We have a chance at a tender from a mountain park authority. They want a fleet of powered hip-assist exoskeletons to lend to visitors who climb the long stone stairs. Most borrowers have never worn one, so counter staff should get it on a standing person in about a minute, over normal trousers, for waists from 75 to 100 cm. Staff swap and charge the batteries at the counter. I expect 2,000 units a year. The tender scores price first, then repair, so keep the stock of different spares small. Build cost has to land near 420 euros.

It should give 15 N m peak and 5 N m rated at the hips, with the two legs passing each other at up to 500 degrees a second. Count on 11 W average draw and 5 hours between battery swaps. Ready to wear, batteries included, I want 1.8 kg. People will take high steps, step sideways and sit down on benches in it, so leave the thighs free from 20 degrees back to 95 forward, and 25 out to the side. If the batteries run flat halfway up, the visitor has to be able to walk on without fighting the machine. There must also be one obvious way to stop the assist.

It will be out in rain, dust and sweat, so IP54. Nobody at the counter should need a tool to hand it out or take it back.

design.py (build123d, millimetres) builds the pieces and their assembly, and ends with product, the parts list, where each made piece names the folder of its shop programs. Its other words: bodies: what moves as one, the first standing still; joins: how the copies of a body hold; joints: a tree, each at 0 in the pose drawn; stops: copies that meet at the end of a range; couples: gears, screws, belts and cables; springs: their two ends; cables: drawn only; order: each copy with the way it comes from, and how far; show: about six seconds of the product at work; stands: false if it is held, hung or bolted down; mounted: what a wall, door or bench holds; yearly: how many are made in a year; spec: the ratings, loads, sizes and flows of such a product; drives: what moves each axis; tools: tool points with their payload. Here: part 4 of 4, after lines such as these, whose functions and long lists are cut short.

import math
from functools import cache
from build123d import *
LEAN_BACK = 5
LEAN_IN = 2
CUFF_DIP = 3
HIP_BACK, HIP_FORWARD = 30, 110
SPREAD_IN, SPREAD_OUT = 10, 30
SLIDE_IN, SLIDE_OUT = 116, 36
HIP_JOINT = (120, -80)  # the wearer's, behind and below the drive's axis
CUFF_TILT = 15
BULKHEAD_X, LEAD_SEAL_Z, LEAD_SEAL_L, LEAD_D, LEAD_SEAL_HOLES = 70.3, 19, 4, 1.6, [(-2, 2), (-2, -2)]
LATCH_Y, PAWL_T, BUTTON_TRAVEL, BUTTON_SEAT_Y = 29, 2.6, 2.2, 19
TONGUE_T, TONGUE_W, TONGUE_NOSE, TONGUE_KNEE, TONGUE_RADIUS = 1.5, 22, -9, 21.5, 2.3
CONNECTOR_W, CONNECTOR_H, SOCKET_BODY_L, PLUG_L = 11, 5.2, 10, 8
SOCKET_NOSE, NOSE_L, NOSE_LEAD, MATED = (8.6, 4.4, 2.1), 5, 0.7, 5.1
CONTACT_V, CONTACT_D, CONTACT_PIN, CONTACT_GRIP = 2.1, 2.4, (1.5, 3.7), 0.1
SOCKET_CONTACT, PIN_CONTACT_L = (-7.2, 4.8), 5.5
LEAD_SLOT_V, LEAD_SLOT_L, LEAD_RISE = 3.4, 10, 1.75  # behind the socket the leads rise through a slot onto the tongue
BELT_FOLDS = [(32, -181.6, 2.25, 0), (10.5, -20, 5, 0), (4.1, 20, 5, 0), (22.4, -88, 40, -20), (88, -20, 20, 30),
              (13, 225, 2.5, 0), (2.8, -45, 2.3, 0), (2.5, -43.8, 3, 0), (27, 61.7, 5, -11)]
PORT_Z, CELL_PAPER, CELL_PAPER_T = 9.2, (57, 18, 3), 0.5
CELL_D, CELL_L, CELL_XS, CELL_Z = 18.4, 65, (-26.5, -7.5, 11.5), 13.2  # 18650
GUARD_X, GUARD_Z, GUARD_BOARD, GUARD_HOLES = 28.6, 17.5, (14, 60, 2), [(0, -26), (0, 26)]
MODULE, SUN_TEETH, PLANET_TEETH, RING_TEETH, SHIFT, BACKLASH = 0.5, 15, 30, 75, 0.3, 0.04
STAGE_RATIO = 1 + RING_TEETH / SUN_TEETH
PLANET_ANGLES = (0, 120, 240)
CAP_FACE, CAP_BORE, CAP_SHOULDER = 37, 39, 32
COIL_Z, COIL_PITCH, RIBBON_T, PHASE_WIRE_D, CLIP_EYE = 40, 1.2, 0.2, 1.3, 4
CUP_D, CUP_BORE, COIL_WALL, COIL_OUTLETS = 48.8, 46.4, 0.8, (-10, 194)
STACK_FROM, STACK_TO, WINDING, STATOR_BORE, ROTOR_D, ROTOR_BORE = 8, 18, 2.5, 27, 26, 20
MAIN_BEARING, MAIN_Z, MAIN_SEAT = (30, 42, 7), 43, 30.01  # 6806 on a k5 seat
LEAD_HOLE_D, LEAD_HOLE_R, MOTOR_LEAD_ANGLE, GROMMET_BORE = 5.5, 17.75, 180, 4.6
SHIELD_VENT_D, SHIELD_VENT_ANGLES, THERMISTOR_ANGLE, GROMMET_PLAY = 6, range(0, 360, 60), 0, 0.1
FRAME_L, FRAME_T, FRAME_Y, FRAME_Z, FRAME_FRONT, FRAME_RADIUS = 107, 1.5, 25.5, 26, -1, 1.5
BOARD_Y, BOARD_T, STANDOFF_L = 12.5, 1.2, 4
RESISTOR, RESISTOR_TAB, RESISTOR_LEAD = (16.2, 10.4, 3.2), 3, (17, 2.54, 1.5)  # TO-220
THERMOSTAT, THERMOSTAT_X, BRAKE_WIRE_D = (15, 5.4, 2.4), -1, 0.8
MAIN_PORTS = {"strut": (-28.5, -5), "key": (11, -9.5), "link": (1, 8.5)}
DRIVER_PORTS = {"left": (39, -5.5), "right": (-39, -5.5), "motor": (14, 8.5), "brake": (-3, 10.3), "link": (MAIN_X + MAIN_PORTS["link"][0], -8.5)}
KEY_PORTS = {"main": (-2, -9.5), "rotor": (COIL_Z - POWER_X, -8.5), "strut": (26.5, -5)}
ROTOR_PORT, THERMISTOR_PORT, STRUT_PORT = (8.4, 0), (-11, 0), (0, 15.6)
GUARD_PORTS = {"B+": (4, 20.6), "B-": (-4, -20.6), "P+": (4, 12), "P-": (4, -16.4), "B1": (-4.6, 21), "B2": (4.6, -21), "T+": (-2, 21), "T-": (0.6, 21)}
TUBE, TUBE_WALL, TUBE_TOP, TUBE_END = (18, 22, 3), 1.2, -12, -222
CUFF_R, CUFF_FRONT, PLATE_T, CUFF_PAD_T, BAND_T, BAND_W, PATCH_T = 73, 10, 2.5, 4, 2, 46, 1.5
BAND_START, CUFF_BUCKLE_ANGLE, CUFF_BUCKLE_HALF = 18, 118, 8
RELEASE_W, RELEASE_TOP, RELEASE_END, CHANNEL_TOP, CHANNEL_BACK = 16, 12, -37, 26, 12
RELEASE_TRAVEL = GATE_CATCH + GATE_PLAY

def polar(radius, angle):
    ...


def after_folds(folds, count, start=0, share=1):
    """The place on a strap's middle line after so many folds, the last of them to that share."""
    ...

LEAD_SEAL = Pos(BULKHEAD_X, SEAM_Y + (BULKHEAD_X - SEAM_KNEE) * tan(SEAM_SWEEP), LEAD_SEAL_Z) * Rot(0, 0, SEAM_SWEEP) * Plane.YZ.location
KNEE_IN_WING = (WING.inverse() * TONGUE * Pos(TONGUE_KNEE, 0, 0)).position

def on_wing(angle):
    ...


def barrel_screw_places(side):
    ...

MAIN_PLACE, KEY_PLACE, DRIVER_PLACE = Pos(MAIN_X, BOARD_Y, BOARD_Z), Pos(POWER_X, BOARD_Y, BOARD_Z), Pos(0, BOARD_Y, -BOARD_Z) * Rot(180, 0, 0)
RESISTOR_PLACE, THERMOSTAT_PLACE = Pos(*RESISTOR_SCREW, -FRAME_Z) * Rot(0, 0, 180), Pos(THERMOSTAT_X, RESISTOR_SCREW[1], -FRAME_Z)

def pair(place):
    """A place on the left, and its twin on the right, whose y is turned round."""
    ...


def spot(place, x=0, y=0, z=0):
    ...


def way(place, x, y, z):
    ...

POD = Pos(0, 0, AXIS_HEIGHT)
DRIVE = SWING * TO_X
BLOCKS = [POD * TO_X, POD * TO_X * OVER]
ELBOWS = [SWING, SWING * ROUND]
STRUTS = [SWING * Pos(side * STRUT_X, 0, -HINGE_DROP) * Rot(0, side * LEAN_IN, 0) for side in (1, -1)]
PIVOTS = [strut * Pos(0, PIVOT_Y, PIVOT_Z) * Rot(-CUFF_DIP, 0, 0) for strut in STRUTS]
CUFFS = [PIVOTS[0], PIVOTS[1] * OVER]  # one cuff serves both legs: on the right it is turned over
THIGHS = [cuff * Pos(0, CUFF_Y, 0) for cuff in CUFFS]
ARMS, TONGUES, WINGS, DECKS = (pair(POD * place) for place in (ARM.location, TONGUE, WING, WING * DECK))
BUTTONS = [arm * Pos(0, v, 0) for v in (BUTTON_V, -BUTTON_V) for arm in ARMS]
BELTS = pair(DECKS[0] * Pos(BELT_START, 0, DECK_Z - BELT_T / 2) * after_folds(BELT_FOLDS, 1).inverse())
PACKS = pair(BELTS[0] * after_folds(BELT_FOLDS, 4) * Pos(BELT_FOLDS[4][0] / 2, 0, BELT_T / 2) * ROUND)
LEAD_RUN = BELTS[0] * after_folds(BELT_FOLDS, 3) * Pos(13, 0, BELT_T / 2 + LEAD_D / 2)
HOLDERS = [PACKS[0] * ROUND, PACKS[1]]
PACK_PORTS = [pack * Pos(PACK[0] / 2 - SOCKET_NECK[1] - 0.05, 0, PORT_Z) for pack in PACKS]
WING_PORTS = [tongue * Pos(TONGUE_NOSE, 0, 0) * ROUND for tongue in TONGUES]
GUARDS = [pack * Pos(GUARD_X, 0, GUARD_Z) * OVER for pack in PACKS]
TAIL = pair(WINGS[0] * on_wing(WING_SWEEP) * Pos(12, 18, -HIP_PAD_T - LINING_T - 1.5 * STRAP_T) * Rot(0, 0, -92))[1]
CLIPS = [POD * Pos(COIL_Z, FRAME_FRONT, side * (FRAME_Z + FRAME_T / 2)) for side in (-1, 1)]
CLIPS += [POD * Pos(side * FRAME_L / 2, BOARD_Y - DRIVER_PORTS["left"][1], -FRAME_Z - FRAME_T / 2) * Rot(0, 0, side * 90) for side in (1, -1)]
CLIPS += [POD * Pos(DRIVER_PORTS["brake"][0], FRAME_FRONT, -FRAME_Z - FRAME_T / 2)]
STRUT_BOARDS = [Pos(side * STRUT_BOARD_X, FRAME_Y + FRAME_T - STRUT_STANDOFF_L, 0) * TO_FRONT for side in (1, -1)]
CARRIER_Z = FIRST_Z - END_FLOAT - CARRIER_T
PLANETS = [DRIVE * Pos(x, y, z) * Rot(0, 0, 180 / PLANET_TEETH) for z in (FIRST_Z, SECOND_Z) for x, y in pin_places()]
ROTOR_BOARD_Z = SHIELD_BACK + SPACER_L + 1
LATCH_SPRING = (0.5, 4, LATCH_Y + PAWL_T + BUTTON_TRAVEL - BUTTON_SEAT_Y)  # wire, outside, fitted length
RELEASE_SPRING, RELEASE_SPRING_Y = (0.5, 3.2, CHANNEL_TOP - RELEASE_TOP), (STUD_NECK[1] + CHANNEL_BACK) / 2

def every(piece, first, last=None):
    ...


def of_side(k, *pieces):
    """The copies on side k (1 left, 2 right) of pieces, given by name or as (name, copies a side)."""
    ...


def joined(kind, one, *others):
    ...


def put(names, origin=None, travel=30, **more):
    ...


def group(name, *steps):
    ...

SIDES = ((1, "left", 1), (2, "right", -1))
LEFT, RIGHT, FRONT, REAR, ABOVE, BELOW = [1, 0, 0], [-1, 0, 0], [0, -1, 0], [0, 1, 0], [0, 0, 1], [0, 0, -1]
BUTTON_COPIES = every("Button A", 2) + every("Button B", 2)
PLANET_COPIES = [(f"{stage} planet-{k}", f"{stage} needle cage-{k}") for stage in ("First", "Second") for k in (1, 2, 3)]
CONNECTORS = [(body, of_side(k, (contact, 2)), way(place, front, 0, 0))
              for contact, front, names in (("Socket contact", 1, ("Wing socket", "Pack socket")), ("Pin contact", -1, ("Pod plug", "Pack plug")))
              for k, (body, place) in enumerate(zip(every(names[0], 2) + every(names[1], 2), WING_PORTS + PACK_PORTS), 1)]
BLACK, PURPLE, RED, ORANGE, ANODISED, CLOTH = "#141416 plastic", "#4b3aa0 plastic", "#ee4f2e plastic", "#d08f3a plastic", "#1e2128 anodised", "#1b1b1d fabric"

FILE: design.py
MADE = [
    ("PC-ABS", BLACK, "Front shell", "Rear shell", "Wing"),
    ("PC-ABS", PURPLE, "Fascia", "Wing cover"),
    ("PC", "#27243a plastic", "Inset"),
    ("PC", "#c88a4a plastic", "Trim"),
    ("PC-ABS", ORANGE, "Slider tip"),
    ("PC-ABS V0", BLACK, "Pack case", "Pack lid"),
    ("acetal (POM)", "#c9ccd1 plastic", "Button A", "Button B", "Thumb tab", "Cuff release"),  # only the stop is red
    ("acetal (POM)", ORANGE, "Collar"),
    ("acetal (POM)", BLACK, "Liner", "Strap loop"),
    ("PA6", BLACK, "Cuff plate", "Pack holder", "Cable guide", "Coil cup", "Magnet holder"),
    ("acetal (POM)", "white plastic", "Guide pad"),  # a bearing grade, filled with 20 % PTFE fibre
    ("PA6-GF30", BLACK, "Cuff mount"),
    ("rubber EPDM", "black rubber", "Gasket", "Lead seal"),
    ("TPU", RED, "Power key"),  # dyed so that the lamp still shines through
    ("TPU", "black rubber", "Wing socket", "Pod plug", "Slot buffer"),
    ("rubber NBR", "black rubber", "Bumper", "Buffer"),
    ("PC", BLACK, "Release cover"),
    ("card", "card", "Cell insulator"),
    ("fabric", CLOTH, "Left belt", "Right belt", "Belt tail", "Left shoulder strap", "Right shoulder strap", "Short band", "Long band", "Band tail", "Lead keeper", "Left lining", "Right lining"),
    ("foam", "#2e2e31 fabric", "Belly pad", "Left hip pad", "Right hip pad", "Cuff pad"),
    ("felt", "grey felt", "Wiper"),
    ("leather", "#a0612c leather", "Cuff patch"),
    ("aluminium 6061-T6", ANODISED, "Elbow", "Strut head", "Strut tube", "Barrel", "Cuff stud"),
    ("aluminium 6063-T6", ANODISED, "Slider"),
    ("aluminium 6061-T6", "aluminium", "Gear cap", "End shield", "Rotor hub", "Bearing block", "Mount nut"),
    ("aluminium 7075-T6", "aluminium", "Motor cap"),
    ("aluminium 5052-H32", "aluminium", "Frame"),
    ("case-hardening steel 16MnCr5", "steel", "Rotor shaft", "Second sun", "First planet", "Second planet"),
    ("alloy steel 42CrMo4", "steel", "Ring gear", "Output shaft", "Carrier", "Stop arm"),
    ("bearing steel 100Cr6", "steel", "First planet pin", "Second planet pin"),
    ("phosphor bronze", "bronze", "Carrier cheek"),
    ("FR4", "green plastic", "Main board", "Key board", "Driver board", "Rotor encoder board", "Strut encoder board", "Protection board"),
    ("stainless steel 303", "stainless steel", "Hinge pin", "Pivot pin"),
    ("stainless steel 304", "stainless steel", "Belt clamp", "Latch spring", "Release spring"),
    ("stainless steel 420", "stainless steel", "Tongue"),
]
STANDARD = {
    "INSERT M2.5x4": ["Shell insert"], "ORING 2.5x0.6": ["Screw O-ring"], "CLINCH M2.5": ["Frame nut"], "CLINCH M3": ["Resistor nut"], "STANDOFF M2.5x4": ["Standoff"], "STANDOFF M2.5x10": ["Encoder standoff"],
    "ISO7045 M2.5x6": ["Shell screw"], "ISO7045 M2.5x5": ["Frame screw"], "ISO7045 M2x8": ["Rotor encoder screw"],
    "ISO7380 M2.5x5": ["Board screw", "Tube screw", "Strut encoder screw"], "ISO7380 M3x6": ["Block screw", "Resistor screw"], "ISO10642 M2x5": ["Barrel screw"], "ISO4762 M5x45": ["Hub screw"],
    "ISO7380 M3x10": ["Mount screw"], "ISO7380 M2.5x6": ["Belt screw"], "TAPPING 2.2x6.5": ["Tongue screw", "Pack screw"], "TAPPING 2.2x13": ["Tab screw"], "TAPPING 2.9x9.5": ["Loop screw"],
    "ISO2338 3x5": ["Block dowel"], "DIN6799 5": ["Hinge clip"], "DIN6799 2.3": ["Pivot clip"], "BEARING 695": ["Rotor bearing inner", "Rotor bearing outer"],
}
THIN_BEARING = "sealed ball bearing 6806-2RS 30 x 42 x 7"
MOTOR = "frameless brushless motor 45 x 10, 22 V, 0.055 N m/A, 0.17 N m rated, 0.5 N m peak, with thermistor"
UNITS = {
    "Stator": (MOTOR, "steel", "copper", 72), "Rotor": (MOTOR, "steel", "steel", 18),
    "Main bearing inner": (THIN_BEARING, "steel", "steel", 10), "Main bearing outer": (THIN_BEARING, "steel", "steel", 15),
    "Output bearing inner": (THIN_BEARING, "steel", "steel", 10), "Output bearing outer": (THIN_BEARING, "steel", "steel", 15),
    "Output needle bearing": ("drawn cup needle roller bearing HK1512 15 x 21 x 12", "steel", "steel", 11),
    "First needle cage": ("needle roller bearing K5x8x8", "steel", "steel", 0.7), "Second needle cage": ("needle roller bearing K5x8x10", "steel", "steel", 0.9),
    "Wave washer": ("wave spring washer 10 x 12.8, 15 N at 0.5 high, for bearing preload", "spring steel", "steel", 0.1),
    "Ring pin": ("slotted spring pin ISO 8752 3x4", "spring steel", "blackened steel", 0.14), "Rotor magnet": ("NdFeB disc magnet 5 x 1.5, diametral", "steel", "steel", 0.2),
    "Shield dowel": ("slotted spring pin ISO 8752 2x5", "spring steel", "blackened steel", 0.08),
    "Ring magnet": ("NdFeB ring magnet 25 x 21 x 5, diametral", "steel", "steel", 5.4), "Spacer": ("nylon spacer 4 x 2.2 x 3", "PA6", "white plastic", 0.03),
    "Thermal pad": ("self-adhesive acrylic thermal gap pad 40 x 20 x 3, 3 W/m K", "rubber", "grey rubber", 4.5),
    "Brake resistor": ("thick-film power resistor TO-220, 20 ohm 50 W, insulated", "PA6-GF30", BLACK, 1.9),
    "Thermostat": ("bimetal thermal protector 15 x 5.4 x 2.4, normally closed, opens at 70 C, 2 A", "PA6-GF30", "white plastic", 0.5),
    "Lead grommet": ("nylon grommet sleeve 4.6 x 5.4 x 3.5", "PA6", BLACK, 0.03), "Vent grommet": ("nylon cable grommet 4.6 x 6 x 3.3", "PA6", BLACK, 0.06),
    "Hub seal": ("lip seal 20 x 26 x 4 NBR", "rubber NBR", "black rubber", 1), "Cable clip": ("edge clip with cable tie, for 1.5 mm sheet", "PA6", BLACK, 0.2),
    "Hinge bush": ("bronze-backed PTFE plain bush 7 x 9 x 5, ISO 3547", "phosphor bronze", "bronze", 1), "Pivot bush": ("preloaded flanged polymer plain bush 3 x 4.5 x 3", "PA6", BLACK, 0.07),
    "Socket contact": ("gold-plated crimp socket contact 1.5 mm, 13 A", "brass", "brass", 0.28), "Pin contact": ("gold-plated crimp pin contact 1.5 mm, 13 A", "brass", "brass", 0.25),
    "Cell block": ("lithium-ion cell block 3S1P, three 18650 cells with welded nickel tabs and a 103AT thermistor taped to one, 10.8 V 2.9 Ah", "steel", "#3f7f5a plastic", 139),
    "Waist buckle": ("side-release buckle 38 mm, adjustable at both ends", "acetal (POM)", BLACK, 16), "Adjuster": ("three-bar strap adjuster 20 mm", "acetal (POM)", BLACK, 1.5),
    "Back buckle": ("harness back buckle for 20 mm straps", "acetal (POM)", BLACK, 9), "Cuff buckle": ("curved quick-release buckle 46 mm, with a sew-on flange and a strap bar", "acetal (POM)", BLACK, 7),
}
pieces = {name: {"folder": name.lower().replace(" ", "_"), "material": material, "finish": finish} for material, finish, *names in MADE for name in names}
pieces |= {"Pack socket": pieces["Wing socket"], "Pack plug": pieces["Pod plug"]}
pieces |= {name: {"bought": size} for size, names in STANDARD.items() for name in names}
pieces |= {name: dict(zip(("bought", "material", "finish", "grams"), row)) for name, row in UNITS.items()}
for name in ("Hub screw", "Tube screw", "Tab screw", "Belt screw", "Mount screw"):
    pieces[name]["finish"] = "black zinc steel"
pieces["Wave washer"]["flexible"] = True

ELBOW_PIECES = ("Stop arm", "Magnet holder", "Ring magnet", "Elbow", "Hub screw", ("Hinge bush", 2))
bodies = {
    "belt": ["Rear shell-1"],
    "drive case": ["Barrel-1", "Motor cap-1", "Gear cap-1", "Stator-1", "End shield-1", "Shield dowel-1", "Wave washer-1", "Ring gear-1", "Rotor encoder board-1", "Lead grommet-1", "Cable guide-1",
                   "Output bearing outer-1", "Output needle bearing-1", *every("Barrel screw", 12), *every("Ring pin", 3), *every("Vent grommet", 2), *of_side(1, *ELBOW_PIECES),
                   *(c for name in ("Main bearing inner", "Rotor bearing outer", "Spacer", "Rotor encoder screw") for c in every(name, 2))],
    "drive output": ["Output shaft-1", "Carrier cheek-2", "Output bearing inner-1", *every("Second planet pin", 3), *of_side(2, *ELBOW_PIECES)],
    "carrier": ["Carrier-1", "Second sun-1", "Carrier cheek-1", *every("First planet pin", 3)],
    "rotor": ["Rotor shaft-1", "Rotor hub-1", "Rotor-1", "Rotor magnet-1", *every("Rotor bearing inner", 2)],
    **{f"planet {k}": list(names) for k, names in enumerate(PLANET_COPIES, 1)},
}

# The drive's case floats in the pod and swings the left strut; the motor turns the right strut against it, so the one motor drives both hips.
# The right hip is counted from the left strut. Each strut's own encoder and lugs keep it to 30 back and 110 forward, so the legs part by 140 only with both at opposite stops
HIP_RANGE = [LEAN_BACK - HIP_BACK, LEAN_BACK + HIP_FORWARD]
joints = [
    {"name": "left hip", "type": "hinge", "on": "belt", "moves": "drive case", "at": spot(DRIVE, z=MAIN_Z), "axis": RIGHT, "range": HIP_RANGE, "holds_by": "load"},
    {"name": "right hip", "type": "hinge", "on": "drive case", "moves": "drive output", "at": spot(DRIVE, z=-MAIN_Z), "axis": RIGHT, "range": [-HIP_BACK - HIP_FORWARD, HIP_BACK + HIP_FORWARD]},
    {"name": "carrier", "type": "hinge", "on": "drive case", "moves": "carrier", "at": spot(DRIVE, z=CARRIER_Z), "axis": RIGHT},
    {"name": "rotor", "type": "hinge", "on": "drive case", "moves": "rotor", "at": spot(DRIVE, z=STACK_FROM), "axis": RIGHT},
    *({"name": f"planet {k}", "type": "hinge", "on": "carrier" if k < 4 else "drive output", "moves": f"planet {k}", "at": spot(place, z=4), "axis": RIGHT} for k, place in enumerate(PLANETS, 1)),
]
couples = [
    {"follows": "carrier", "drive": "right hip", "ratio": STAGE_RATIO, "between": ["Second sun-1", "Second planet-1"], "planet": True},
    {"follows": "rotor", "drive": "carrier", "ratio": STAGE_RATIO, "between": ["Rotor shaft-1", "First planet-1"], "planet": True},
    *({"follows": f"planet {k}", "drive": "carrier" if k < 4 else "right hip", "ratio": -RING_TEETH / PLANET_TEETH, "between": [wheel, "Ring gear-1"], "planet": True} for k, (wheel, _) in enumerate(PLANET_COPIES, 1)),
]
stops = [{"joint": "left hip", "at": at, "between": ["Stop arm-1", bumper]} for at, bumper in zip(HIP_RANGE, every("Bumper", 2))]
springs = []
# The inserts are heat-set, and the belly pad holds by hook-and-loop, so that it peels off the screws
# Each machine screw has a locking patch on its thread
joins = [
    *joined("glue", "Front shell-1", "Fascia-1", "Power key-1"), *joined("glue", "Gasket-1", *every("Lead seal", 2)), *joined("glue", "Inset-1", "Fascia-1", "Trim-1"),
    *joined("press", "Front shell-1", *every("Shell insert", 8), *every("Hub seal", 2)), *joined("glue", "Rear shell-1", "Gasket-1", "Belly pad-1"),
    *joined("press", "Frame-1", *every("Frame nut", 8), "Resistor nut-1", *every("Standoff", 6), *every("Encoder standoff", 4)),
    *joined("glue", "Frame-1", "Thermal pad-1", "Thermostat-1"), *joined("clamp", "Frame-1", *every("Cable clip", 5)),
    *joined("glue", "Barrel-1", "Stator-1"), *joined("press", "End shield-1", "Shield dowel-1"), *joined("press", "Barrel-1", *every("Ring pin", 3)),
    *joined("press", "Motor cap-1", "Main bearing inner-1"), *joined("press", "Gear cap-1", "Main bearing inner-2", "Output needle bearing-1"),
    *joined("glue", "Motor cap-1", "Cable guide-1"), *joined("glue", "Bearing block-1", "Coil cup-1"),
    *joined("glue", "Motor cap-1", "Lead grommet-1"), *joined("glue", "End shield-1", *every("Vent grommet", 2)),  # potted with their leads
    *joined("press", "Rotor shaft-1", "Rotor hub-1", *every("Rotor bearing inner", 2)), *joined("glue", "Rotor hub-1", "Rotor-1"), *joined("glue", "Rotor shaft-1", "Rotor magnet-1"),
    *joined("glue", "Carrier-1", "Second sun-1"), *joined("press", "Carrier-1", *every("First planet pin", 3)), *joined("press", "Carrier cheek-1", *every("First planet pin", 3)),
    *joined("press", "Output shaft-1", *every("Second planet pin", 3)), *joined("press", "Carrier cheek-2", *every("Second planet pin", 3)),
    *joined("press", "Output shaft-1", "Output bearing inner-1"),
    *(join for body, contacts, _ in CONNECTORS for join in joined("press", body, *contacts)),
    *joined("sew", "Right shoulder strap-1", "Belt tail-1"),
]
for k, (name, place) in enumerate(zip(BUTTON_COPIES, BUTTONS), 1):
    bodies[f"button {k}"] = [name]
    joints.append({"name": f"belt release {k}", "type": "slide", "on": "belt", "moves": f"button {k}", "at": spot(place, z=-LATCH_Y), "axis": REAR, "range": [0, BUTTON_TRAVEL]})
    stops += [{"joint": f"belt release {k}", "at": at, "between": [name, shell]} for at, shell in ((0, "Front shell-1"), (BUTTON_TRAVEL, "Rear shell-1"))]
    springs.append({"copy": f"Latch spring-{k}", "from": ["belt", spot(place, z=-BUTTON_SEAT_Y - LATCH_SPRING[2])], "to": [f"button {k}", spot(place, z=-BUTTON_SEAT_Y)]})

order = [
    *(group(body.lower(), put(body), put(contacts, front, 20)) for body, contacts, front in CONNECTORS),
    group("rotor", put("Rotor shaft-1"), put(["Rotor bearing inner-1", "Rotor bearing outer-1"], LEFT), put("Rotor hub-1", LEFT), put("Rotor-1", LEFT),
          put(["Rotor bearing inner-2", "Rotor bearing outer-2"], LEFT), put("Rotor magnet-1", LEFT)),
    group("shield", put("End shield-1"), put("Shield dowel-1", LEFT), put(every("Vent grommet", 2), RIGHT), put(every("Spacer", 2), LEFT), put("Rotor encoder board-1", LEFT), put(every("Rotor encoder screw", 2), LEFT)),
    group("first stage", put("Carrier-1"), put("Second sun-1", RIGHT), *(put(every(f"First {name}", 3), LEFT) for name in ("planet pin", "needle cage", "planet")), put("Carrier cheek-1", LEFT)),
    group("second stage", put("Output shaft-1"), put(["Output bearing inner-1", "Output bearing outer-1"], LEFT),
          *(put(every(f"Second {name}", 3), LEFT) for name in ("planet pin", "needle cage", "planet")), put("Carrier cheek-2", LEFT)),
    group("gear end", put("Gear cap-1"), put("Output needle bearing-1", RIGHT)),
    *(group(f"{side} block", put(f"Bearing block-{k}"), put(f"Block dowel-{k}", REAR), put(of_side(k, ("Bumper", 2)), [s, 0, 0]),
            put(of_side(k, "Main bearing inner", "Main bearing outer"), [-s, 0, 0]), *([put("Coil cup-1", RIGHT)] if k == 1 else [])) for k, side, s in SIDES),
    group("cartridge", put("Barrel-1"), put("Stator-1", LEFT, 40), put("@rotor", LEFT, 60), put("Wave washer-1", LEFT), put("@shield", LEFT), put("Motor cap-1", LEFT), put("Lead grommet-1", way(DRIVE, *polar(1, MOTOR_LEAD_ANGLE), 0)),
          *(put(f"Barrel screw-{k}", way(DRIVE * place, 0, 0, 1)) for k, place in enumerate(barrel_screw_places(1), 1)),
          put("Ring gear-1", RIGHT, 40), *(put(f"Ring pin-{k}", way(DRIVE, *polar(1, a), 0)) for k, a in enumerate(PLANET_ANGLES, 1)),
          put("@first stage", RIGHT, 45), put("@second stage", RIGHT, 40), put("@gear end", RIGHT, 40),
          *(put(f"Barrel screw-{k}", way(DRIVE * place, 0, 0, 1)) for k, place in enumerate(barrel_screw_places(-1), 7)),
          put("Cable guide-1", LEFT, 40), put("@left block", LEFT, 40), put("@right block", RIGHT, 40),
          *(put(name, [s, 0, 0]) for k, side, s in SIDES for name in of_side(k, "Stop arm", "Magnet holder", "Ring magnet"))),
    group("chassis", put("Frame-1"), put(every("Frame nut", 8), FRONT), put(every("Standoff", 4), ABOVE), put(every("Standoff", 5, 6), BELOW),
          put("Resistor nut-1", BELOW), put(["Brake resistor-1", "Thermostat-1"], FRONT), put("Resistor screw-1", ABOVE, 60), put("Cable clip-5", FRONT),
          put(every("Encoder standoff", 4), REAR), put(every("Strut encoder board", 2), FRONT), put(every("Strut encoder screw", 4), FRONT), put("Cable clip-3", LEFT), put("Cable clip-4", RIGHT),
          put("@cartridge", FRONT, 60), put(every("Block screw", 4), REAR), put(every("Cable clip", 2), FRONT), put(["Main board-1", "Key board-1"], ABOVE), put(every("Board screw", 4), ABOVE),
          put("Thermal pad-1", BELOW), put("Driver board-1", BELOW), put(every("Board screw", 5, 6), BELOW)),
    group("back", put("Rear shell-1"), put("Gasket-1", FRONT, 60), put("@chassis", FRONT, 60), put(every("Screw O-ring", 9, 16), REAR), put(every("Frame screw", 8), REAR),
          put(every("Lead seal", 2), FRONT, 60), put("@pod plug-1", FRONT, 50), put("@pod plug-2", FRONT, 50)),
    put("Front shell-1"), put(every("Shell insert", 8), REAR, 60), put("Fascia-1", FRONT, 40), put("Inset-1", FRONT), put("Trim-1", FRONT),
    put(BUTTON_COPIES, REAR, 40), put(every("Latch spring", 4), REAR), put("@back", REAR, 80), put(every("Screw O-ring", 8), REAR, 60), put(every("Shell screw", 8), REAR, 60),
    put("Power key-1", ABOVE), put("Belly pad-1", REAR),
]

for (k, side, s), strut, cuff, thigh, arm, wing, deck, pack, holder in zip(SIDES, STRUTS, CUFFS, THIGHS, ARMS, WINGS, DECKS, PACKS, HOLDERS):
    belt, pad, lining, strap = (f"{side.title()} {name}-1" for name in ("belt", "hip pad", "lining", "shoulder strap"))
    across, back, down = way(strut, 1, 0, 0), way(strut, 0, 1, 0), way(strut, 0, 0, -1)
    ahead, up = way(strut, 0, -1, 0), way(strut, 0, 0, 1)
    patches, bushes, small_bushes, papers = (of_side(k, (piece, 2)) for piece in ("Cuff patch", "Hinge bush", "Pivot bush", "Cell insulator"))
    guide_pads = of_side(k, ("Guide pad", 4))
    bodies |= {
        f"{side} strut": of_side(k, "Strut head", "Buffer", "Hinge pin", "Hinge clip", "Strut tube", ("Tube screw", 2), "Collar", "Wiper", "Slot buffer") + guide_pads[2:],
        f"{side} slider": of_side(k, "Slider", "Liner", "Slider tip", "Thumb tab", "Tab screw", "Cuff mount", "Mount nut", "Mount screw", "Pivot pin", "Pivot clip") + guide_pads[:2],
        f"{side} cuff": of_side(k, "Cuff stud", ("Pivot bush", 2), "Cuff plate", "Release spring", "Release cover", "Cuff pad", "Short band", "Long band", "Band tail", ("Cuff patch", 2), "Cuff buckle"),
        f"{side} release": [f"Cuff release-{k}"],
    }
    joints += [
        {"name": f"{side} spread", "type": "hinge", "on": "drive case" if k == 1 else "drive output", "moves": f"{side} strut", "at": spot(strut), "axis": way(strut, 0, -s, 0),
         "range": [LEAN_IN - SPREAD_IN, LEAN_IN + SPREAD_OUT], "holds_by": "load"},
        {"name": f"{side} telescope", "type": "slide", "on": f"{side} strut", "moves": f"{side} slider", "at": spot(strut, z=TUBE_END), "axis": down, "range": [-SLIDE_IN, SLIDE_OUT],
         "holds_by": of_side(k, "Wiper", "Slider")},
        {"name": f"{side} cuff tilt", "type": "hinge", "on": f"{side} slider", "moves": f"{side} cuff", "at": spot(cuff), "axis": across, "range": [CUFF_DIP - CUFF_TILT, CUFF_DIP + CUFF_TILT],
         "holds_by": [small_bushes[0], f"Pivot pin-{k}"]},
        {"name": f"{side} cuff release", "type": "slide", "on": f"{side} cuff", "moves": f"{side} release", "at": spot(cuff, y=RELEASE_SPRING_Y), "axis": way(cuff, 0, 0, 1), "range": [0, RELEASE_TRAVEL]},
    ]
    meeting = ([("Strut head", "Elbow")] * 2, [("Liner", "Buffer"), ("Thumb tab", "Slot buffer")], [("Cuff stud", "Cuff mount")] * 2, [("Cuff release", "Cuff plate")] * 2)
    for joint, ends in zip(joints[-4:], meeting):
        stops += [{"joint": joint["name"], "at": at, "between": of_side(k, *end)} for at, end in zip(joint["range"], ends)]
    springs.append({"copy": f"Release spring-{k}", "from": [f"{side} release", spot(cuff, 0, RELEASE_SPRING_Y, RELEASE_TOP)], "to": [f"{side} cuff", spot(cuff, 0, RELEASE_SPRING_Y, CHANNEL_TOP)]})
    # The pack's lid is welded by ultrasound, and its plug is pushed in by hand
    # The hip pad holds on the belt by hook-and-loop, and is set anew with it; the shoulder straps slide in the back buckle
    joins += [
        *joined("press", f"Bearing block-{k}", f"Block dowel-{k}"), *joined("glue", f"Bearing block-{k}", *of_side(k, ("Bumper", 2))),
        *joined("press", f"Elbow-{k}", *bushes), *joined("press", f"Cuff stud-{k}", *small_bushes),
        *([*of_side(k, a, b), kind] for a, b, kind in (
            ("Hinge pin", "Strut head", "press"), ("Strut head", "Strut tube", "glue"), ("Collar", "Strut tube", "snap"), ("Slot buffer", "Strut tube", "glue"), ("Slider tip", "Slider", "glue"),
            ("Buffer", "Strut head", "glue"), ("Mount nut", "Slider tip", "glue"), ("Pivot pin", "Cuff mount", "press"), ("Magnet holder", "Stop arm", "glue"), ("Ring magnet", "Magnet holder", "glue"),
            ("Release cover", "Cuff plate", "glue"), ("Cuff pad", "Cuff plate", "glue"), ("Short band", "Cuff plate", "sew"), ("Long band", "Cuff plate", "sew"),
            ("Short band", "Cuff buckle", "sew"), ("Band tail", "Long band", "sew"), ("Wing cover", "Wing", "glue"), ("Wing socket", "Tongue", "snap"),
            ("Cell block", "Pack case", "glue"), ("Pack lid", "Pack case", "weld"), ("Pack plug", "Pack socket", "press"), ("Pack lid", "Pack holder", "snap"))),
        *([*names, "sew"] for names in zip(patches, of_side(k, "Short band", "Long band"))),
        *joined("glue", f"Cell block-{k}", *papers), *joined("glue", pad, f"Wing-{k}", belt, lining),
        *joined("sew", belt, f"Lead keeper-{k}"), *joined("linked", belt, f"Pack holder-{k}", "Waist buckle-1"),
        *joined("sew", strap, f"Adjuster-{k}", lining, "Back buckle-1"),
    ]
    inward, outward = way(wing, 0, 0, -1), way(wing, 0, 0, 1)
    order += [
        put(f"Hub seal-{k}", [s, 0, 0], 70),
        group(f"{side} slider", put(f"Slider-{k}"), put(f"Liner-{k}", up), put(guide_pads[0], back), put(guide_pads[1], ahead)),
        group(f"{side} head", put(f"Strut head-{k}"), put(f"Buffer-{k}", down, 40)),
        group(f"{side} collar", put(f"Collar-{k}"), put(guide_pads[2:], up), put(f"Wiper-{k}", up)),
        group(f"{side} tip", put(f"Slider tip-{k}"), put(f"Mount nut-{k}", up)),
        group(f"{side} stud", put(f"Cuff stud-{k}"), put(small_bushes[0], way(strut, -1, 0, 0)), put(small_bushes[1], across)),
        group(f"{side} strut", put(f"Strut tube-{k}"), put(f"@{side} head", up, 40), put(of_side(k, ("Tube screw", 2)), across), put(f"@{side} slider", down, 90),
              put(f"Slot buffer-{k}", path=[way(strut, 0, 0, 8), way(strut, 15, 0, 0)]), put(f"@{side} collar", down, 160),
              put(f"Thumb tab-{k}", across), put(f"Tab screw-{k}", across), put(f"@{side} tip", down), put(f"Cuff mount-{k}", back), put(f"Mount screw-{k}", back)),
        group(f"{side} leg", put(f"Elbow-{k}"), *(put(bush, way(ELBOWS[k - 1], 0, y, 0)) for bush, y in zip(bushes, (-1, 1))),
              put(f"@{side} strut", down), put(f"Hinge pin-{k}", ahead), put(f"Hinge clip-{k}", way(strut, -1, 0, 0), 20)),
        put(f"@{side} leg", [s, 0, 0], 80), put(f"Hub screw-{k}", [s, 0, 0], 80),
        group(f"{side} cuff", put(f"Cuff plate-{k}"), *(put(name, way(cuff, 0, 1, 0), 40) for name in of_side(k, "Cuff release", "Release spring", "Release cover")),
              put(f"@{side} stud", way(cuff, 0, -1, 0), aside={f"Cuff release-{k}": way(cuff, 0, 0, RELEASE_TRAVEL)}),
              put(f"Short band-{k}", way(thigh, 1, -1, 0)), put(f"Cuff buckle-{k}", way(thigh, *polar(1, CUFF_BUCKLE_ANGLE - 90), 0)), put(f"Long band-{k}", in_place="threaded"),
              put(f"Band tail-{k}", way(cuff, 0, 0, 1), 60), put(patches, ahead), put(f"Cuff pad-{k}", way(cuff, 0, 0, 1), 80)),
        put(f"@{side} cuff", back), put(f"Pivot pin-{k}", across), put(f"Pivot clip-{k}", up, 8),
        group(f"{side} tongue", put(f"Tongue-{k}"), put(f"@wing socket-{k}", way(arm, -1, 0, 0))),
        group(f"{side} belt", put(belt), put(f"Belt clamp-{k}", way(deck, 0, 1, 0), 45), put(f"Pack holder-{k}", along=belt)),
        group(f"{side} wing", put(f"Wing-{k}"), put(f"@{side} tongue", inward), put(of_side(k, ("Tongue screw", 4)), inward), put(f"Strap loop-{k}", inward), put(f"Loop screw-{k}", inward),
              put(f"Wing cover-{k}", outward), put(f"@{side} belt", way(deck, 0, 0, -1)), put(of_side(k, ("Belt screw", 2)), way(deck, 0, 0, 1)),
              put(f"Lead keeper-{k}", way(deck, 0, 0, 1)), put(pad, way(deck, -1, 0, -2)), put(lining, way(deck, -1, 0, -2))),
        put(f"@{side} wing", way(arm, 1, 0, 0), 40, aside={name: [0, BUTTON_TRAVEL, 0] for name in of_side(k, "Button A", "Button B")}),
        group(f"{side} cells", put(f"Cell block-{k}"), put(papers[0], way(pack, 0, 1, 0)), put(papers[1], way(pack, 0, -1, 0))),
        group(f"{side} pack", put(f"Pack case-{k}"), *(put(names, way(pack, 0, 0, -1)) for names in (f"@{side} cells", f"Protection board-{k}", of_side(k, ("Pack screw", 2)), f"@pack socket-{k}", f"Pack lid-{k}"))),
        put(f"@{side} pack", way(holder, 0, 1, 0), 90), put(f"@pack plug-{k}", way(pack, 1, 0, 0), 15),
        put(strap, in_place="threaded"), put(f"Adjuster-{k}", along=strap),
    ]
order += [put("Waist buckle-1", along="Left belt-1"), put("Back buckle-1", REAR), put("Belt tail-1", way(TAIL, 0, 0, -1))]


def at(body, place, *points):
    return [(body, (place * Pos(*p)).position) for p in points]


def cable(d, colour, corners):
    """A lead along straight runs, each corner rounded as widely as its neighbours allow."""
    runs = [q - p for (_, p), (_, q) in zip(corners, corners[1:])]
    room = [run.length / (1 if k in (0, len(runs) - 1) else 2) for k, run in enumerate(runs)]
    through = [(*corners[0], runs[0])]
    for k, (body, p) in enumerate(corners[1:-1]):
        through += [(body, p + run.normalized() * side * min(room[k:k + 2]), run) for side, run in zip((-1, 1), runs[k:])]
    through.append((*corners[-1], runs[-1]))
    through = through[:1] + [b for a, b in zip(through, through[1:]) if (b[1] - a[1]).length > 0.6]
    return {"d": d, "finish": f"{colour} rubber", "through": [[body, [round(v, 2) for v in p], [round(v, 3) for v in run.normalized()]] for body, p, run in through]}


def ribbon(layer, outlet):
    """One layer of the clock spring: folded in the motor cap's hollow, out through its neck and round to an outlet. Between hub and wall it has 190 degrees of swing."""
    lift, hub = layer * RIBBON_T, CAP_SHOULDER / 2 + COIL_WALL + 0.5
    inside = [(*polar(r + lift, MOTOR_LEAD_ANGLE), z) for r, z in ((LEAD_HOLE_R, ROTOR_BOARD_Z + 1.2 + lift), (10.4, ROTOR_BOARD_Z + 1.2 + lift), (10.4, COIL_Z), (hub, COIL_Z))]
    turns = [(*polar(hub + lift + COIL_PITCH * (MOTOR_LEAD_ANGLE - angle) / 360, angle), COIL_Z) for angle in range(MOTOR_LEAD_ANGLE - 15, outlet % 360 - 1055, -15)]
    return at("drive case", DRIVE, *inside, *turns[:-16]) + at("belt", DRIVE, *turns[-16:]) + at("belt", BLOCKS[0], (*polar(CUP_BORE / 2 - 0.6, outlet), COIL_Z))


def port(place, point, *steps):
    return at("belt", POD * place * Pos(*point, BOARD_T + 1.3), *steps)


# Rails: two packs of three 18650 cells, each with a 10 A fuse, thermistor and protection board, stand in series on the driver board: 21.6 V, 0.5 A mean, 8 A peak.
#   Every connector has plus at its square flank. The left pack's plus is the rail, its minus and the right pack's plus are the middle, the right pack's minus is ground.
#   When a pack takes no charge, a brake chopper holds the rail between 25.6 and 26 V: 1.3 A, 34 W, into a 50 W resistor on the frame; braking at the rated torque and speed returns 29 W.
#   The resistor and the gate supply are both fed through a thermostat beside it, by four 28 AWG leads: from 70 C both are dead, and the motor runs free.
#   12 V, 30 mA for the gate drivers and 3.3 V, 5 mA for the current amplifiers are made on the driver board; 3.3 V, 150 mA for logic, radio and sensors on the main board.
# Motor: three half bridges on the driver board, 3 A rated and 9 A peak, by three copper ribbons 4 x 0.2 (0.32 mm2) in the cassette, with 22 AWG tails. There is no holding brake and no fan.
# Rotor encoder and winding thermistor: key board, by a six-way flat cable 3.5 x 0.2, the cassette's fourth layer.
# Strut encoders, one for each thigh against the pod: the left to the key board, the right to the main board, each by a fixed lead of six 32 AWG cores.
# Inertial sensor and radio: on the main board. Power key and lamp: on the key board, which a flat lead of ten cores joins to the main board.
# Stop: the key takes the gate supply away at once, and a latch on the main board then keeps all rails but the packs' off until it is let go and then held for 2 s; the motor runs free.
#   The packs are charged off the belt, through their sockets.
# A 12-way flat cable behind the frame carries supply, stop line, gate signals and phase currents between driver and main board.
cables = [
    *(cable(RIBBON_T, "orange", at("drive case", DRIVE, (*polar(LEAD_HOLE_R + n * RIBBON_T, MOTOR_LEAD_ANGLE), STACK_TO + WINDING)) + ribbon(n, COIL_OUTLETS[0])
            + at("belt", CLIPS[0], (PHASE_WIRE_D * (n - 2), -CLIP_EYE, 1))) for n in (1, 2, 3)),
    *(cable(PHASE_WIRE_D, colour, at("belt", CLIPS[0], (PHASE_WIRE_D * n, -CLIP_EYE, 1), (PHASE_WIRE_D * n + 0.6, -CLIP_EYE, -6.2 - PHASE_WIRE_D * n / 2))
            + port(DRIVER_PLACE, DRIVER_PORTS["motor"], (-4 * n, 11 + 1.4 * n, -0.5), (-4 * n, 3, 0))) for n, colour in ((-1, "red"), (0, "yellow"), (1, "blue"))),
    cable(0.8, "white", at("drive case", DRIVE, (*polar(LEAD_HOLE_R, THERMISTOR_ANGLE), STACK_TO + WINDING), (*polar(16.5, THERMISTOR_ANGLE), 29), (-THERMISTOR_PORT[0], 0, ROTOR_BOARD_Z - 1))),
    cable(RIBBON_T, "white", at("drive case", DRIVE, (-ROTOR_PORT[0] - 3, 0, ROTOR_BOARD_Z - 2), (-LEAD_HOLE_R, 0, ROTOR_BOARD_Z - 2)) + ribbon(0, COIL_OUTLETS[1])
          + at("belt", CLIPS[1], (0, -CLIP_EYE, -1), (0, -CLIP_EYE, 5.75)) + port(KEY_PLACE, KEY_PORTS["rotor"], (0, -3, 0))),
    cable(0.6, "grey", port(KEY_PLACE, KEY_PORTS["main"], (0, -2.5, 0), (0, -10, 0)) + port(MAIN_PLACE, MAIN_PORTS["key"], (0, -10, 0), (0, -2.5, 0))),
    cable(0.3, "white", port(MAIN_PLACE, MAIN_PORTS["link"], (0, 4, 0), (0, 7.3, 0)) + port(DRIVER_PLACE, DRIVER_PORTS["link"], (0, -7.3, 0), (0, -4, 0))),
    *(cable(1.2, "grey", port(encoder, STRUT_PORT, (0, 2, -0.3), (0, 5, -0.3)) + port(place, ports["strut"], (s * 17, 0, 0), (s * 2, 0, 0)))
      for s, encoder, place, ports in zip((1, -1), STRUT_BOARDS, (KEY_PLACE, MAIN_PLACE), (KEY_PORTS, MAIN_PORTS))),
]
# The brake's leads lie on the lower flange, under the barrel's waist
BRAKE_LEADS = [(RESISTOR_PLACE, RESISTOR_LEAD[0], side * RESISTOR_LEAD[1], RESISTOR_LEAD[2]) for side in (-1, 1)]
BRAKE_LEADS += [(THERMOSTAT_PLACE, THERMOSTAT[0] / 2, side * THERMOSTAT[1] / 4, THERMOSTAT[2] / 2) for side in (-1, 1)]
for n, (place, x, y, z) in zip((-1.5, -0.5, 0.5, 1.5), BRAKE_LEADS):
    turn, eye_y = (place * Pos(x + 1 + 2 * abs(n), y, z)).position, -CLIP_EYE - 0.5
    on_flange = at("belt", POD * place, (x, y, z)) + at("belt", POD, turn, (turn.X, 13.2 - 2.4 * abs(n), BRAKE_WIRE_D - FRAME_Z))
    through_clip = at("belt", CLIPS[4], (n, 10 - 1.2 * abs(n), 1.6), (n, 4, 2.1), (n, eye_y, 2.1), (n, eye_y, -1), (n, eye_y, -5.4))
    cables.append(cable(BRAKE_WIRE_D, "white", on_flange + through_clip + port(DRIVER_PLACE, DRIVER_PORTS["brake"], (1.2 * n, 2.6, -0.35))))

for (k, side, s), pack, guard in zip(SIDES, PACKS, GUARDS):
    for n, colour in ((1, "red"), (-1, "black")):
        lane = -n * s  # the leads are laid out on the left and mirrored, but the packs and connectors are alike: so plus and minus change lanes with the side
        along_belt = [BELTS[0] * after_folds(BELT_FOLDS, 4, share=share) * Pos(0, lane, rise) for share, rise in ((0.72, 12.5), (0.5, 4.5), (0.35, 2.4), (0.2, 2.4), (0, 2.2))]
        in_wing = [WINGS[0] * on_wing(angle) * Pos(0, lane * y, rise) for angle, y, rise in ((37.5, 1, 7.6), (31, 1, 7.3), (25, 1, 7.3), (15, 2, 4.5), (5, CONTACT_V, KNEE_IN_WING.Z + 2.6), (0.5, CONTACT_V, KNEE_IN_WING.Z + 2.2))]
        over_tongue = [(TONGUE_NOSE - TONGUE_KNEE - 2, LEAD_RISE), (TONGUE_NOSE - TONGUE_KNEE + 4, LEAD_RISE), (2 - SOCKET_BODY_L - LEAD_SLOT_L, LEAD_RISE)]
        in_tongue = [WING_PORTS[0] * Pos(x, -CONTACT_V * lane, z) for x, z in (*over_tongue, (-SOCKET_BODY_L - 3, 0), (SOCKET_CONTACT[0], 0))]
        belt_lead = [*(PACK_PORTS[0] * Pos(MATED + x, -CONTACT_V * lane, 0) for x in (PIN_CONTACT_L, PLUG_L + 2)), *along_belt, *(LEAD_RUN * Pos(x, lane, 0) for x in (4, -7)), *in_wing, *in_tongue]
        pod_lead = [*(WING_PORTS[0] * Pos(MATED + x, -CONTACT_V * lane, 0) for x in (PIN_CONTACT_L, PLUG_L + 2)), *(POD * LEAD_SEAL * Pos(*LEAD_SEAL_HOLES[lane < 0], z) for z in (3.6, -5.5)),
                    *(POD * Pos(x, y - lane, z) for x, y, z in ((59.8, 20.8, 13), (59.8, 20.8, -4), (57.3, 18.8, -14))), *(CLIPS[2] * Pos(-lane, -CLIP_EYE - out, z) for out, z in ((0.1, 9), (0.8, -5.7))),
                    POD * DRIVER_PLACE * Pos(*DRIVER_PORTS["left"]) * Pos(3.5, 2 * lane, BOARD_T + 1.1)]
        cables += [cable(LEAD_D, sheath, [("belt", pair(place)[k - 1].position) for place in lead]) for lead, sheath in ((belt_lead, "black"), (pod_lead, colour))]
        # Each cell lead is soldered to its tab's tail, which is folded over the edge of the fish paper
        pole, (cell, tap, outlet, sensor) = n * (CELL_L / 2 + CELL_PAPER_T + 1.3), (GUARD_PORTS[pad] for pad in (("B+", "B1", "P+", "T+") if n > 0 else ("B-", "B2", "P-", "T-")))
        from_socket = [(SOCKET_CONTACT[0], CONTACT_V * n, 0), *((-SOCKET_BODY_L - 6.35, y, z) for y, z in ((CONTACT_V * n, 0), (outlet[1] - 0.55 * n, 6.7 if n > 0 else 0)))]
        cables += [
            cable(1.4, colour, at("belt", pack, *((x, pole, CELL_Z - 5) for x in (CELL_XS[1 + n], CELL_XS[2] + 1, GUARD_X - 2.5))) + at("belt", guard, (*cell, BOARD_T))),
            cable(0.8, "white", at("belt", pack, *((x, pole, CELL_Z - 2) for x in (CELL_XS[1] - 9 * n, 16, GUARD_X - tap[0] / 2))) + at("belt", guard, (*tap, BOARD_T))),
            cable(1.4, colour, at("belt", PACK_PORTS[k - 1], *from_socket) + at("belt", guard, (*outlet, BOARD_T))),
            cable(0.6, "yellow", at("belt", pack, (CELL_XS[2] + CELL_D / 2, 15 - n / 2, CELL_Z - 1), (GUARD_X - sensor[0], 15 - n / 2, CELL_Z - 1)) + at("belt", guard, (*sensor, BOARD_T))),
        ]


def follow(lift):
    hip, rest = Vector(0, *HIP_JOINT), Vector(0, *spot(POD.inverse() * PIVOTS[0])[1:])
    pivot = hip + (rest - hip).rotate(Axis.X, -lift)
    return math.degrees(math.atan2(rest.Y, -rest.Z) - math.atan2(pivot.Y, -pivot.Z)), pivot.length - rest.length


def stride(left, right, seconds):
    """The stroke follows them from 22 back to 50 forward; beyond that the liner lies on its buffer and the cuff moves on the thigh."""
    move = {"left hip": follow(left)[0], "right hip": follow(right)[0] - follow(left)[0]}
    for side, lift in (("left", left), ("right", right)):
        swing, stroke = follow(lift)
        move |= {f"{side} telescope": stroke, f"{side} cuff tilt": swing - lift, f"{side} spread": max(lift, 0) / 5}
    return {"move": {joint: round(value, 1) for joint, value in move.items()}, "seconds": seconds}


product = {
    "name": "Hip-assist hiking exoskeleton",
    "yearly": 2000,
    "pieces": pieces,
    "bodies": bodies,
    "joins": joins,
    "joints": joints,
    "stops": stops,
    "couples": couples,
    "springs": springs,
    "cables": cables,
    # 0.17 and 0.5 N m through 36 : 1 at 85 %; 3000 rpm at the motor is 250 degrees a second for each leg
    "drives": [{"joint": "right hip", "by": ["Stator-1", "Rotor-1"], "rated": 5, "peak": 15, "speed": 500, "brake": False}],
    "tools": [{"on": f"Cuff plate-{k}", "at": spot(cuff, y=CUFF_FRONT), "payload_kg": 0} for k, cuff in enumerate(CUFFS, 1)],  # it pushes on the thighs, and carries nothing
    "order": order,
    "show": [stride(30, -15, 0.8), stride(-15, 30, 1), stride(50, -20, 1.1), stride(-20, 50, 1.2), stride(45, 45, 1.1), stride(0, 0, 0.9)],
    "stands": False,
    "mounted": ["Belly pad-1"],  # it is worn: belt and shoulder straps hold this pad against the belly
    "spec": {"grams": 1800, "volts": 21.6, "watts": 11, "run_hours": 5, "ip": 54,
             "loads": [{"joint": "right hip", "newton_metres": 15}, *({"on": f"Cuff plate-{k}", "newtons": 40, "way": REAR, "at": spot(cuff, y=CUFF_FRONT)} for k, cuff in enumerate(CUFFS, 1))]},
}
